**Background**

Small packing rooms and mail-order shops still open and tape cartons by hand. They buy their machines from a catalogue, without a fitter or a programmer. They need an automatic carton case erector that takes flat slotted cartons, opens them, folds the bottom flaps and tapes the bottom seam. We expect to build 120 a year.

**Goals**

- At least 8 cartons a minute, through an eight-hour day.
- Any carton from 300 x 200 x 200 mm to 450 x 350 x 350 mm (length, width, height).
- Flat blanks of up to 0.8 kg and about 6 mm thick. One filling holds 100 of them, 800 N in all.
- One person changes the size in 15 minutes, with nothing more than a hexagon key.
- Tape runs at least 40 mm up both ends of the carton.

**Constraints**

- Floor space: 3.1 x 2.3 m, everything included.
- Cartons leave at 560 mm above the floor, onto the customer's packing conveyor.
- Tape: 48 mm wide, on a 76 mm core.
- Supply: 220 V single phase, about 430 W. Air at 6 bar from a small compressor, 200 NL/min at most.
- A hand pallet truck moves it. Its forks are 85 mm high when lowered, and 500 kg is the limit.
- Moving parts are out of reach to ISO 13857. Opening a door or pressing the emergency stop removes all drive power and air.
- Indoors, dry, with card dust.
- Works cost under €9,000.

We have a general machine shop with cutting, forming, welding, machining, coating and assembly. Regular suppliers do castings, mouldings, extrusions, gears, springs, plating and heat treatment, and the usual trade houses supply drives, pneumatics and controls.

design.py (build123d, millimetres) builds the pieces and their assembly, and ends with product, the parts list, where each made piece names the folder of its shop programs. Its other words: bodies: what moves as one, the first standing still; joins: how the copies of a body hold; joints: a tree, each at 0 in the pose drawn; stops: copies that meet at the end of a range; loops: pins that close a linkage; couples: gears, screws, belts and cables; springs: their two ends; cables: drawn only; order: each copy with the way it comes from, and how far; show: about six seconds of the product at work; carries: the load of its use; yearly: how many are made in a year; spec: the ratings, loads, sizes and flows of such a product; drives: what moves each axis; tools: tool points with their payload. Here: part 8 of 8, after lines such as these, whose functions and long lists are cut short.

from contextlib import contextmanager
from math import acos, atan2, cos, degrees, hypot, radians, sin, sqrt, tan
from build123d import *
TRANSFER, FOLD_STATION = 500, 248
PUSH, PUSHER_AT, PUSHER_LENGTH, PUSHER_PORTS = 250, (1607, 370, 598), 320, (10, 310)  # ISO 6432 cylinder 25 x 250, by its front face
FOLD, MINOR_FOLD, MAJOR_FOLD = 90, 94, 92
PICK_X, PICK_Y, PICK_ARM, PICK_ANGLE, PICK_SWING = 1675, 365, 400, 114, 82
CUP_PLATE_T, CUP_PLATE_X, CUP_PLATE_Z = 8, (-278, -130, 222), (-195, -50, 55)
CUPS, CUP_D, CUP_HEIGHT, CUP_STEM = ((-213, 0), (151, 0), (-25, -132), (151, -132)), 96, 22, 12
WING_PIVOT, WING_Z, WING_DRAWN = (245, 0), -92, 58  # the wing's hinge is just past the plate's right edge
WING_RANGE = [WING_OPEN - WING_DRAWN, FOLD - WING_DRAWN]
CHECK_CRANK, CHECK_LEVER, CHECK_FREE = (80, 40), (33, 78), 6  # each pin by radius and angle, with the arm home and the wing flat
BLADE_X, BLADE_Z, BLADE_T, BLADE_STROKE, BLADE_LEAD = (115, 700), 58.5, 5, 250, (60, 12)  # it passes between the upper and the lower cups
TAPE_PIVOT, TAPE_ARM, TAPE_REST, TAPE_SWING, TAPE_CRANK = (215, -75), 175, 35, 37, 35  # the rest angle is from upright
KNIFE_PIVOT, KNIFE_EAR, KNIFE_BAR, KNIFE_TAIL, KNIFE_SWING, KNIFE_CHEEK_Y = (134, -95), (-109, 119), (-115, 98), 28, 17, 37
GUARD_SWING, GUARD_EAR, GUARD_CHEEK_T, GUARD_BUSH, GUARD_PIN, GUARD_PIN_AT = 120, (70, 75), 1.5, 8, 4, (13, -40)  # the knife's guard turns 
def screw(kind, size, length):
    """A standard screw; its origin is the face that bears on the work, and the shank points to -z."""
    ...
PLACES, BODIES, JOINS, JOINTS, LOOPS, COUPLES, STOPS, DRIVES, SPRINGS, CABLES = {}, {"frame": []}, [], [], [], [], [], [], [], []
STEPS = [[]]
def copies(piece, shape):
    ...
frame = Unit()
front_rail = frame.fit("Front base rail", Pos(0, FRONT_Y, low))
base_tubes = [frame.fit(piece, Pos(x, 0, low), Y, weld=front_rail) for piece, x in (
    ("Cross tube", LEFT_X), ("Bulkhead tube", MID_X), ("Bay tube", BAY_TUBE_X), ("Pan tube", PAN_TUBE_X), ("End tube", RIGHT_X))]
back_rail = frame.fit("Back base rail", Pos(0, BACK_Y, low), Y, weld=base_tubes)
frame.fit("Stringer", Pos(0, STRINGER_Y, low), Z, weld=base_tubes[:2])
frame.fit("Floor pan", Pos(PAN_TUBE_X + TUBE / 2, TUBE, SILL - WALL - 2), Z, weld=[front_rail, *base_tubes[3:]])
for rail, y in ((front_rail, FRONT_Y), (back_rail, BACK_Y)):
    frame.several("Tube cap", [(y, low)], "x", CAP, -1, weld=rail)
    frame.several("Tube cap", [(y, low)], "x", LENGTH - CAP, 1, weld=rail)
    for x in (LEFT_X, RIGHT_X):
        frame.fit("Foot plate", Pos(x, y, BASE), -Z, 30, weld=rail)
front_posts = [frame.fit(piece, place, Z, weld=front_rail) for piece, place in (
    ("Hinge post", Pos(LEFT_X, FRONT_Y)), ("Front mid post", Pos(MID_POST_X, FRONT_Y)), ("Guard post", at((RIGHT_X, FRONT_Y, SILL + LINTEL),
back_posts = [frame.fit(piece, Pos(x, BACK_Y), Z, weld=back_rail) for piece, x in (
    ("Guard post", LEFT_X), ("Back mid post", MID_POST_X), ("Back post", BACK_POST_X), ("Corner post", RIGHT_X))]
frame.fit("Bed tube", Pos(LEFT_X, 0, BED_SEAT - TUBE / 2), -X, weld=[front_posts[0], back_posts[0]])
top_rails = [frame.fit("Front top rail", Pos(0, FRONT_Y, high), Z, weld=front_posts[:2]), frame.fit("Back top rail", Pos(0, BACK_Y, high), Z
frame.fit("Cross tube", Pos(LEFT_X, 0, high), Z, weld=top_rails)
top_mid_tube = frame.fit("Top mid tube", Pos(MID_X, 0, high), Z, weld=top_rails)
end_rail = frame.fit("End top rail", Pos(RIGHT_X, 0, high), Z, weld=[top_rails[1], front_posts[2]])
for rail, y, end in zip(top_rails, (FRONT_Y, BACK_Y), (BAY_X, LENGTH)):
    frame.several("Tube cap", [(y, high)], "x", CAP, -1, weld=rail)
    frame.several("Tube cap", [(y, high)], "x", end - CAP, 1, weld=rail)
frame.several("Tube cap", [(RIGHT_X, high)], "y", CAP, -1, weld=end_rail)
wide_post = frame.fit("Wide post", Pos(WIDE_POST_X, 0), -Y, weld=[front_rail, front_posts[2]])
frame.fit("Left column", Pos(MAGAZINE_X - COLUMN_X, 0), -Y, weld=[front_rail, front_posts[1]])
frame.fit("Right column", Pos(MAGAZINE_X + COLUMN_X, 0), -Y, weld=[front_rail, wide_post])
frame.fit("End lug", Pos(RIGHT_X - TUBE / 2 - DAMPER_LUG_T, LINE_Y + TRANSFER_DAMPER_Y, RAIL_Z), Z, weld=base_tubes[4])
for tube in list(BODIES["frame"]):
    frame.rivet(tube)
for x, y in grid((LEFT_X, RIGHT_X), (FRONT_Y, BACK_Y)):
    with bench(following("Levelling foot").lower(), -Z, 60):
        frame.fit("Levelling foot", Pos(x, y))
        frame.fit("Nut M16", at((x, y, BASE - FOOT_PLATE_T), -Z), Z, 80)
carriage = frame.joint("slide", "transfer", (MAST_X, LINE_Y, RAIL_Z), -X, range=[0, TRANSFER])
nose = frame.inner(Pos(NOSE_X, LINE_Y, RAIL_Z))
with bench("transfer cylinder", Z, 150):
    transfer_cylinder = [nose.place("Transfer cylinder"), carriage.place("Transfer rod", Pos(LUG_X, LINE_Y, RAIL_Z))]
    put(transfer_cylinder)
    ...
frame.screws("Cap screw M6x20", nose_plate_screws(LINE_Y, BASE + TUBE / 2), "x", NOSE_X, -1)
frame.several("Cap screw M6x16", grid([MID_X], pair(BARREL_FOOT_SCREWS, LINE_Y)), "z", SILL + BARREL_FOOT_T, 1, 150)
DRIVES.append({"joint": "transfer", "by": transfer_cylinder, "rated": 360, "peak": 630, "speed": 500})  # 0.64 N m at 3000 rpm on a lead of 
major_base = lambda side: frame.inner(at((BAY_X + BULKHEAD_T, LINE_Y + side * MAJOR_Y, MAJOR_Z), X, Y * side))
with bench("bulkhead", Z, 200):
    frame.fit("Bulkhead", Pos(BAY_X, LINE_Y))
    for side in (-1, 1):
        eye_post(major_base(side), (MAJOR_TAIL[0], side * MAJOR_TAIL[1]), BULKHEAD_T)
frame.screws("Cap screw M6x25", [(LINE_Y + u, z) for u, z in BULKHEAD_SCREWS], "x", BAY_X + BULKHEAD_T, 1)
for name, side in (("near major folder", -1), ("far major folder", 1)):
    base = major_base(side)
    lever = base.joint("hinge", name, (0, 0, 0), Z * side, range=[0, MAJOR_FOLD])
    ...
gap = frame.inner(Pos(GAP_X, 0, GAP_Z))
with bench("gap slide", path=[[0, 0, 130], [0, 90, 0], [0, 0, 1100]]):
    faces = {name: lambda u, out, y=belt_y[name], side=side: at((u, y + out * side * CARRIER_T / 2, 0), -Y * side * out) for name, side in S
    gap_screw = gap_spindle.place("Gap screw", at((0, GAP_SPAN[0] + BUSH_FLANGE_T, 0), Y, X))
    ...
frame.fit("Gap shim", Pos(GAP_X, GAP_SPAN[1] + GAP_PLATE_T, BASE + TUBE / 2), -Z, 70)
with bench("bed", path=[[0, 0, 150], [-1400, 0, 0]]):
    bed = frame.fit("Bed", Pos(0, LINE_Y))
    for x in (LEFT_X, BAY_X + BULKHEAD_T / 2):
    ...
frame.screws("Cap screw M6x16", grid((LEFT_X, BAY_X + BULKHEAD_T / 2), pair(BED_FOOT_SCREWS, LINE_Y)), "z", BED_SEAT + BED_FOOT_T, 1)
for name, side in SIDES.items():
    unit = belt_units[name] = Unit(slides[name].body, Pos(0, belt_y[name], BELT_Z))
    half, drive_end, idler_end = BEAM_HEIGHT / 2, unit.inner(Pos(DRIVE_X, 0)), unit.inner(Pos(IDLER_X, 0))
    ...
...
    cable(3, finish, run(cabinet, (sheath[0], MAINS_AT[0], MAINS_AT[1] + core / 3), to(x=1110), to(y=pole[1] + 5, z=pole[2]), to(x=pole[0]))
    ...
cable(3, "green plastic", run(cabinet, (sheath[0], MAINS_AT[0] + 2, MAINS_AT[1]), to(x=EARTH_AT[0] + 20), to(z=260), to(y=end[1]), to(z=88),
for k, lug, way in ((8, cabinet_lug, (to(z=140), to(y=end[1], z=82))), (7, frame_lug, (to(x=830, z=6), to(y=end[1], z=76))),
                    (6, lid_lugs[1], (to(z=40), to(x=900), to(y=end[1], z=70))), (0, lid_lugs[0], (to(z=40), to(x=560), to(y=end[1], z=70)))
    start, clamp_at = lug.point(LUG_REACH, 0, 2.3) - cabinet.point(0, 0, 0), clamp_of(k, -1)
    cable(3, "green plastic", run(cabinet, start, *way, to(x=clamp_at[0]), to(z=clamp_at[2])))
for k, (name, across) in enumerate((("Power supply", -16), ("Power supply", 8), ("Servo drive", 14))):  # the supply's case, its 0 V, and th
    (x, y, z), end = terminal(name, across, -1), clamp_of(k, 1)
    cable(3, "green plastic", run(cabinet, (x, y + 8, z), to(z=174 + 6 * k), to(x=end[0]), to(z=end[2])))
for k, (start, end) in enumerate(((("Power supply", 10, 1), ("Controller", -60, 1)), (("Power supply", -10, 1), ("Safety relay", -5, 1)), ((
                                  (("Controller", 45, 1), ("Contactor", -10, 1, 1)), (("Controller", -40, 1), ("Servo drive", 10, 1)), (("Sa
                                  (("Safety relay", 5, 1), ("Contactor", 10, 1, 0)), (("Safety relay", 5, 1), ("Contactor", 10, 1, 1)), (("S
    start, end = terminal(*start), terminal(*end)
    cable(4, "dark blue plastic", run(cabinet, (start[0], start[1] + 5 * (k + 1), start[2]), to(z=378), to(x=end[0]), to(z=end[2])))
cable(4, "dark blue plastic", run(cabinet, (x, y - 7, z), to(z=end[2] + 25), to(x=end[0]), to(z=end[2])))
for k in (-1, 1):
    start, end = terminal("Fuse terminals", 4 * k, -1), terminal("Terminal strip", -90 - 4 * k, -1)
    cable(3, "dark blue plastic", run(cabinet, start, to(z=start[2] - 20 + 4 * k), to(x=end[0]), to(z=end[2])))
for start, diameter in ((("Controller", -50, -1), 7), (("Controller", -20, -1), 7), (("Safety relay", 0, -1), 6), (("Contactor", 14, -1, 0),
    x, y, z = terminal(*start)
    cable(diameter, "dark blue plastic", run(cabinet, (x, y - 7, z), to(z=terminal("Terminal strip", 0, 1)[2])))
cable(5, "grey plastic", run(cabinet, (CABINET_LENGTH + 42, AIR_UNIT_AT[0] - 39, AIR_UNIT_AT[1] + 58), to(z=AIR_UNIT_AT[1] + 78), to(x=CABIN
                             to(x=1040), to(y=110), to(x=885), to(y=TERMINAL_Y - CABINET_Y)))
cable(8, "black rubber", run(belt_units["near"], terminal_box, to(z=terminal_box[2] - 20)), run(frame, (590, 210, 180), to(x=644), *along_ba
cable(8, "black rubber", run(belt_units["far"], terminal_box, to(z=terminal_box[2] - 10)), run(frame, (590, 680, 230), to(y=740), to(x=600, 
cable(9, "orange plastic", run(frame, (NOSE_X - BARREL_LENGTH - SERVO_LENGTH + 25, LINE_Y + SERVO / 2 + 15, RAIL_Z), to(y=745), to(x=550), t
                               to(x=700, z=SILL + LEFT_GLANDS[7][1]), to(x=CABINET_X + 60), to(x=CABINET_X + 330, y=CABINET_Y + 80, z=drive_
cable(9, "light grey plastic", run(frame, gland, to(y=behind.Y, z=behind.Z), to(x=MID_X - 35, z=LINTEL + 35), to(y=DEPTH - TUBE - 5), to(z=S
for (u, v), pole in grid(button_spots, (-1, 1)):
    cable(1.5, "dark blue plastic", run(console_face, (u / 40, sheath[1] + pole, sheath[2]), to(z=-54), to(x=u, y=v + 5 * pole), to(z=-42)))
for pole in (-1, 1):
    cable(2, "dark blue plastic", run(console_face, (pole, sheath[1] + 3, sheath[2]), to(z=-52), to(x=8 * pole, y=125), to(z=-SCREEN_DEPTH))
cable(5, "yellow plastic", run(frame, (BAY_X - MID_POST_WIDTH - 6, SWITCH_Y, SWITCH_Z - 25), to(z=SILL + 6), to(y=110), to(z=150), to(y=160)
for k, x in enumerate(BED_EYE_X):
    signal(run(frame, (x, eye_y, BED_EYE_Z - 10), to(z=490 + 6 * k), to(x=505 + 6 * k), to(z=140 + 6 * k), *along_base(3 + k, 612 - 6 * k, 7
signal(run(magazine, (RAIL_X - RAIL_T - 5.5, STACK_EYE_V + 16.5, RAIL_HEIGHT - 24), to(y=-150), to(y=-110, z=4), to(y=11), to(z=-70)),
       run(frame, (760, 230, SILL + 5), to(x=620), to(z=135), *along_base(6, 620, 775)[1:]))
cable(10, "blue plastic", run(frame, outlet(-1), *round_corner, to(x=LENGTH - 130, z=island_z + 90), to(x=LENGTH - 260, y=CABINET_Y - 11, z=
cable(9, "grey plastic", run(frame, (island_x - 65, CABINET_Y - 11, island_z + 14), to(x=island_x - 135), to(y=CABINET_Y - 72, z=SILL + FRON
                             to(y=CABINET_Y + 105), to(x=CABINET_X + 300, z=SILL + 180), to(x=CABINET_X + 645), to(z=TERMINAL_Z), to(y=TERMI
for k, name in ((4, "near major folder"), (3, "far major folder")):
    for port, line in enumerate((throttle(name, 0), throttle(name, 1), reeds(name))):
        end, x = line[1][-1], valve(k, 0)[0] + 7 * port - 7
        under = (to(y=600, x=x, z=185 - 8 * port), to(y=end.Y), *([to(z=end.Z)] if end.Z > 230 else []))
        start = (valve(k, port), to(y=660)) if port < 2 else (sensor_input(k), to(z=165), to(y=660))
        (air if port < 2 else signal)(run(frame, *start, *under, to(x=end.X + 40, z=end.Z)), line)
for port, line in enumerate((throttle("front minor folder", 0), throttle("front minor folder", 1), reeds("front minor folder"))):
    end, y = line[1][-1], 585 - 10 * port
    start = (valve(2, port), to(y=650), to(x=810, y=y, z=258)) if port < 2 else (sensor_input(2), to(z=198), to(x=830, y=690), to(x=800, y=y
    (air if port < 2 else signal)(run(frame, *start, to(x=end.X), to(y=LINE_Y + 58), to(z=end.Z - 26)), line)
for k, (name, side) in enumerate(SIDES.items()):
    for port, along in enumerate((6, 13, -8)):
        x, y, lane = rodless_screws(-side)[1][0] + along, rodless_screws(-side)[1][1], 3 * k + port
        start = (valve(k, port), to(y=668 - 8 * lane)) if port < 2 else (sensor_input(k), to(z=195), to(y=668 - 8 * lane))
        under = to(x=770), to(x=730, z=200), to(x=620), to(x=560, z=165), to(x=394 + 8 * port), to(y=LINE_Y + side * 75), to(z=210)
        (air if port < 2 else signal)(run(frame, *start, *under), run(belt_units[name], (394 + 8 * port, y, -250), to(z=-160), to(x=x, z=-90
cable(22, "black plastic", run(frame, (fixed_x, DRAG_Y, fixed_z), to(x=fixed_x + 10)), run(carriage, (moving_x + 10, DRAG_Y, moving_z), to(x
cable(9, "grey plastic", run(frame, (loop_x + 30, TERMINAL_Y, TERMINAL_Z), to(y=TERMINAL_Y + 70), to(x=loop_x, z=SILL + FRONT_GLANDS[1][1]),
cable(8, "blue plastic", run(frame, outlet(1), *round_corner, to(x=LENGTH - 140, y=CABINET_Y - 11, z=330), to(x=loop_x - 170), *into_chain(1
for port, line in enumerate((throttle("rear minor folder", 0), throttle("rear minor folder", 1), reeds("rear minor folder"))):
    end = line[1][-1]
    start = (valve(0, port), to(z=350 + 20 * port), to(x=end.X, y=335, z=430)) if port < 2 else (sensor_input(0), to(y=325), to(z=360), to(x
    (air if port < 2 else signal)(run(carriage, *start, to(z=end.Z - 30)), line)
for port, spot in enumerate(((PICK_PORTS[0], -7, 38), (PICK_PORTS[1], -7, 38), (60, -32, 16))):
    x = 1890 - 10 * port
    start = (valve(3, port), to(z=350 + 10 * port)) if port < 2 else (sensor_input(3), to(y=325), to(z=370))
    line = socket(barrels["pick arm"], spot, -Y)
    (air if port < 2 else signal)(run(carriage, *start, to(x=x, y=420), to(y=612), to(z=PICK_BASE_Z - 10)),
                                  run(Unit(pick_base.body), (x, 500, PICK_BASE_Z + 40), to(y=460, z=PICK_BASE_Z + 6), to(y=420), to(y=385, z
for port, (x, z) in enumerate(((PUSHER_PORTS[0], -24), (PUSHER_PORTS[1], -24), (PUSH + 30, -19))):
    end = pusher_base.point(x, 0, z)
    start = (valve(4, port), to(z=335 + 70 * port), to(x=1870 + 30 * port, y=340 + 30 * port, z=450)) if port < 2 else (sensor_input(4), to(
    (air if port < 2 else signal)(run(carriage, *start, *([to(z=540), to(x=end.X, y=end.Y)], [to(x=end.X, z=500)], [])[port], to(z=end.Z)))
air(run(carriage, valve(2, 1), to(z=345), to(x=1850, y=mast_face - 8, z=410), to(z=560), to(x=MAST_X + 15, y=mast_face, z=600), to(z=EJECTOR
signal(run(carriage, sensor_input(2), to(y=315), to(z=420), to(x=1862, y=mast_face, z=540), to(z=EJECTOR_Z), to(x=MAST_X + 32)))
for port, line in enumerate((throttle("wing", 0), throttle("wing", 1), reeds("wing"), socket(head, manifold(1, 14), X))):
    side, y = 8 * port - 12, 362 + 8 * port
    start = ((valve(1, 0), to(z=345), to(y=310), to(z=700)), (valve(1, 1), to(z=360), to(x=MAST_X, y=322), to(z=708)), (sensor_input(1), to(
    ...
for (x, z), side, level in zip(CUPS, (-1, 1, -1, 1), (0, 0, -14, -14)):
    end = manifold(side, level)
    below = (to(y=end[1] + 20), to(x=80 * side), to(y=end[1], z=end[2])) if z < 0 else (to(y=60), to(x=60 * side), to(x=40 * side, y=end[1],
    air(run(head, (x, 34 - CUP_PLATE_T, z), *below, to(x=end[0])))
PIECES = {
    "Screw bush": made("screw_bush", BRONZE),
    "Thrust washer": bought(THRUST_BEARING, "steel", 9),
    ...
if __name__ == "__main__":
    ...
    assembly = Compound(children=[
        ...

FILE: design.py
        *copies("Cap screw M4x25", screw("Cap screw", 4, 25)),  # Cap screw M4x25
        *copies("Cap screw M4x30", screw("Cap screw", 4, 30)),  # Cap screw M4x30
        *copies("Cap screw M4x40", screw("Cap screw", 4, 40)),  # Cap screw M4x40
        *copies("Cap screw M5x16", screw("Cap screw", 5, 16)),  # Cap screw M5x16
        *copies("Cap screw M5x20", screw("Cap screw", 5, 20)),  # Cap screw M5x20
        *copies("Cap screw M5x30", screw("Cap screw", 5, 30)),  # Cap screw M5x30
        *copies("Cap screw M6x10", screw("Cap screw", 6, 10)),  # Cap screw M6x10
        *copies("Cap screw M6x16", screw("Cap screw", 6, 16)),  # Cap screw M6x16
        *copies("Cap screw M6x20", screw("Cap screw", 6, 20)),  # Cap screw M6x20
        *copies("Cap screw M6x25", screw("Cap screw", 6, 25)),  # Cap screw M6x25
        *copies("Cap screw M6x35", screw("Cap screw", 6, 35)),  # Cap screw M6x35
        *copies("Cap screw M6x45", screw("Cap screw", 6, 45)),  # Cap screw M6x45
        *copies("Cap screw M6x75", screw("Cap screw", 6, 75)),  # Cap screw M6x75
        *copies("Cap screw M8x16", screw("Cap screw", 8, 16)),  # Cap screw M8x16
        *copies("Cap screw M8x20", screw("Cap screw", 8, 20)),  # Cap screw M8x20
        *copies("Cap screw M8x25", screw("Cap screw", 8, 25)),  # Cap screw M8x25
        *copies("Cap screw M8x30", screw("Cap screw", 8, 30)),  # Cap screw M8x30
        *copies("Cap screw M8x80", screw("Cap screw", 8, 80)),  # Cap screw M8x80
        *copies("Countersunk screw M3x10", screw("Countersunk screw", 3, 10)),  # Countersunk screw M3x10
        *copies("Countersunk screw M4x12", screw("Countersunk screw", 4, 12)),  # Countersunk screw M4x12
        *copies("Countersunk screw M5x12", screw("Countersunk screw", 5, 12)),  # Countersunk screw M5x12
        *copies("Countersunk screw M5x16", screw("Countersunk screw", 5, 16)),  # Countersunk screw M5x16
        *copies("Countersunk screw M6x16", screw("Countersunk screw", 6, 16)),  # Countersunk screw M6x16
        *copies("Countersunk screw M6x20", screw("Countersunk screw", 6, 20)),  # Countersunk screw M6x20
        *copies("Countersunk screw M6x25", screw("Countersunk screw", 6, 25)),  # Countersunk screw M6x25
        *copies("Countersunk screw M8x30", screw("Countersunk screw", 8, 30)),  # Countersunk screw M8x30
        *copies("Countersunk screw M10x25", screw("Countersunk screw", 10, 25)),  # Countersunk screw M10x25
        *copies("Hexagon bolt M6x12", screw("Hexagon bolt", 6, 12)),  # Hexagon bolt M6x12
        *copies("Hexagon bolt M8x55", screw("Hexagon bolt", 8, 55)),  # Hexagon bolt M8x55
        *copies("Set screw M6x8", screw("Set screw", 6, 8)),  # Set screw M6x8
        *copies("Set screw M6x10", screw("Set screw", 6, 10)),  # Set screw M6x10
        *copies("Set screw M6x12", screw("Set screw", 6, 12)),  # Set screw M6x12
        *copies("Set screw M6x20", screw("Set screw", 6, 20)),  # Set screw M6x20
    ])

product = {
    "name": "Automatic carton case erector",
    "yearly": 120,
    "pieces": PIECES,

    "bodies": BODIES,
    "joins": JOINS,
    "joints": JOINTS,
    "stops": STOPS,
    "loops": LOOPS,
    "couples": COUPLES,
    "springs": SPRINGS,
    "drives": DRIVES,
    "tools": [{"on": cup_plate, "at": tuple(head.point(0, -CUP_PLATE_T - CUP_HEIGHT, -60)), "payload_kg": 0.8}],
    # Supply rails
    #   220 V AC, 3.3 A (10 A at start): plug and cord 3 x 1.5 mm2, main switch, breaker C6
    #   earth, 2.5 mm2, one conductor to a clamp or stud: the cord's core to the earth terminals, and from these to the cabinet's stud, the frame's bolt, each lid,
    #     the power supply's case, its 0 V (PELV), the servo drive, and the green cores of the three motor cables
    #   24 V DC, 5 A: power supply; controller 8 W, safety relay 2 W and the two fuses, on 0.75 mm2; every thinner core lies behind a fuse
    #   24 V DC, first fuse F 2 A, 0.6 A: touch panel 8 W, sensors 6 W
    #   24 V DC, second fuse F 2 A, switched by the safety relay, 1.4 A: contactor coils, ten valves, the dump valve and the servo drive's safe torque off
    #   air, 6 bar, 160 NL/min: service unit; 10 mm tube to the frame's valve island, 8 mm tube to the carriage's
    # Drivers, inputs and cables
    #   near and far belt motor, 90 W, 0.8 A (2.5 A at start): a contactor with overload relay each, cable 4 x 0.75 mm2
    #   transfer, 200 W, 1.6 A (5 A peak): servo drive, commanded by RS-485; motor and encoder in one cable, 4 x 0.75 + 4 x 0.25 mm2
    #   two side guides, front minor folder, two major folders: frame island, on controller outputs 1 to 5, cable 18 x 0.25 mm2, two 6 mm tubes each
    #   rear minor folder, wing, vacuum, pick arm, pusher: carriage island, on outputs 6 to 10, cable 18 x 0.25 mm2 in the energy chain, 6 mm tubes
    #   contactors and the two buttons' lamps: outputs 11 to 14; dump valve: output 15, which only Start sets, cable 3 x 0.5 mm2
    #   17 reed switches and the vacuum switch: the islands' sensor inputs, to controller inputs 1 to 18; each has a lead, and one is drawn for each cylinder
    #   start, stop and reset buttons: inputs 22 to 24; touch panel: RS-485; both in the console cable, 18 x 0.34 mm2
    #   the safety relay's signal contact, the two overload relays in series, and the servo drive's ready contact: inputs 25 to 27
    # Safety circuit
    #   emergency stop (console cable) and door switch (its own cable, 4 x 0.34 mm2): both channels of the safety relay
    #   its monitored reset: the reset button's second contact, in series with both contactors' mirror contacts
    #   a stop cuts all motors and vents every cylinder, since no valve has a closed centre; the ball screw can then be pushed back by hand
    #   input 25 clears all outputs, so nothing moves again before Reset and then Start, which lets the air in softly
    "cables": CABLES,
    "order": STEPS[0],
    "show": [
        {"move": {"pick arm": 0, "wing": WING_RANGE[0]}, "seconds": 0.3},
        {"move": {"pick arm": PICK_SWING, "wing": WING_RANGE[0]}, "seconds": 0.95},
        *[{"move": {"pick arm": swing, "wing": shut - WING_DRAWN}, "seconds": 0.22, "steady": True} for swing, shut in ((63, -2), (45, 20), (26, 49), (CHECK_FREE, FOLD - 2))],
        {"move": {"pick arm": 0, "wing": WING_RANGE[1]}, "seconds": 0.07, "steady": True},
        {"move": {"transfer": FOLD_STATION}, "seconds": 0.55},
        {"move": {"front minor folder": MINOR_FOLD, "rear minor folder": MINOR_FOLD}, "seconds": 0.4},
        {"move": {"near major folder": MAJOR_FOLD, "far major folder": MAJOR_FOLD, "near side guide": BLADE_STROKE, "far side guide": BLADE_STROKE}, "seconds": 0.4},
        {"move": {"front minor folder": 0, "rear minor folder": 0}, "seconds": 0.4},
        {"move": {"transfer": TRANSFER, "near belt drive": 185, "far belt drive": 185}, "seconds": 0.55},
        {"move": {"pusher": PUSH, "near belt drive": 420, "far belt drive": 420, "buffing arm": TAPE_SWING, "tape drum": 90}, "seconds": 0.7},
        {"move": {"transfer": FOLD_STATION, "pusher": 0, "near major folder": 0, "far major folder": 0, "near side guide": 0, "far side guide": 0,
                  "near belt drive": 620, "far belt drive": 620, "knife arm": KNIFE_SWING, "knife guard": GUARD_SWING / 2, "tape drum": 180}, "seconds": 0.6},
        {"move": {"transfer": 0, "pick arm": 0, "wing": 0, "near belt drive": 920, "far belt drive": 920, "buffing arm": 0, "knife arm": 0, "knife guard": 0, "tape drum": 240}, "seconds": 0.9},
    ],
    "carries": [{"on": ["Left rail-1", "Right rail-1"], "newtons": 800}],  # a hundred blanks
    "spec": {
        "grams": 400000,
        "volts": 220,
        "watts": 430,
    },
}
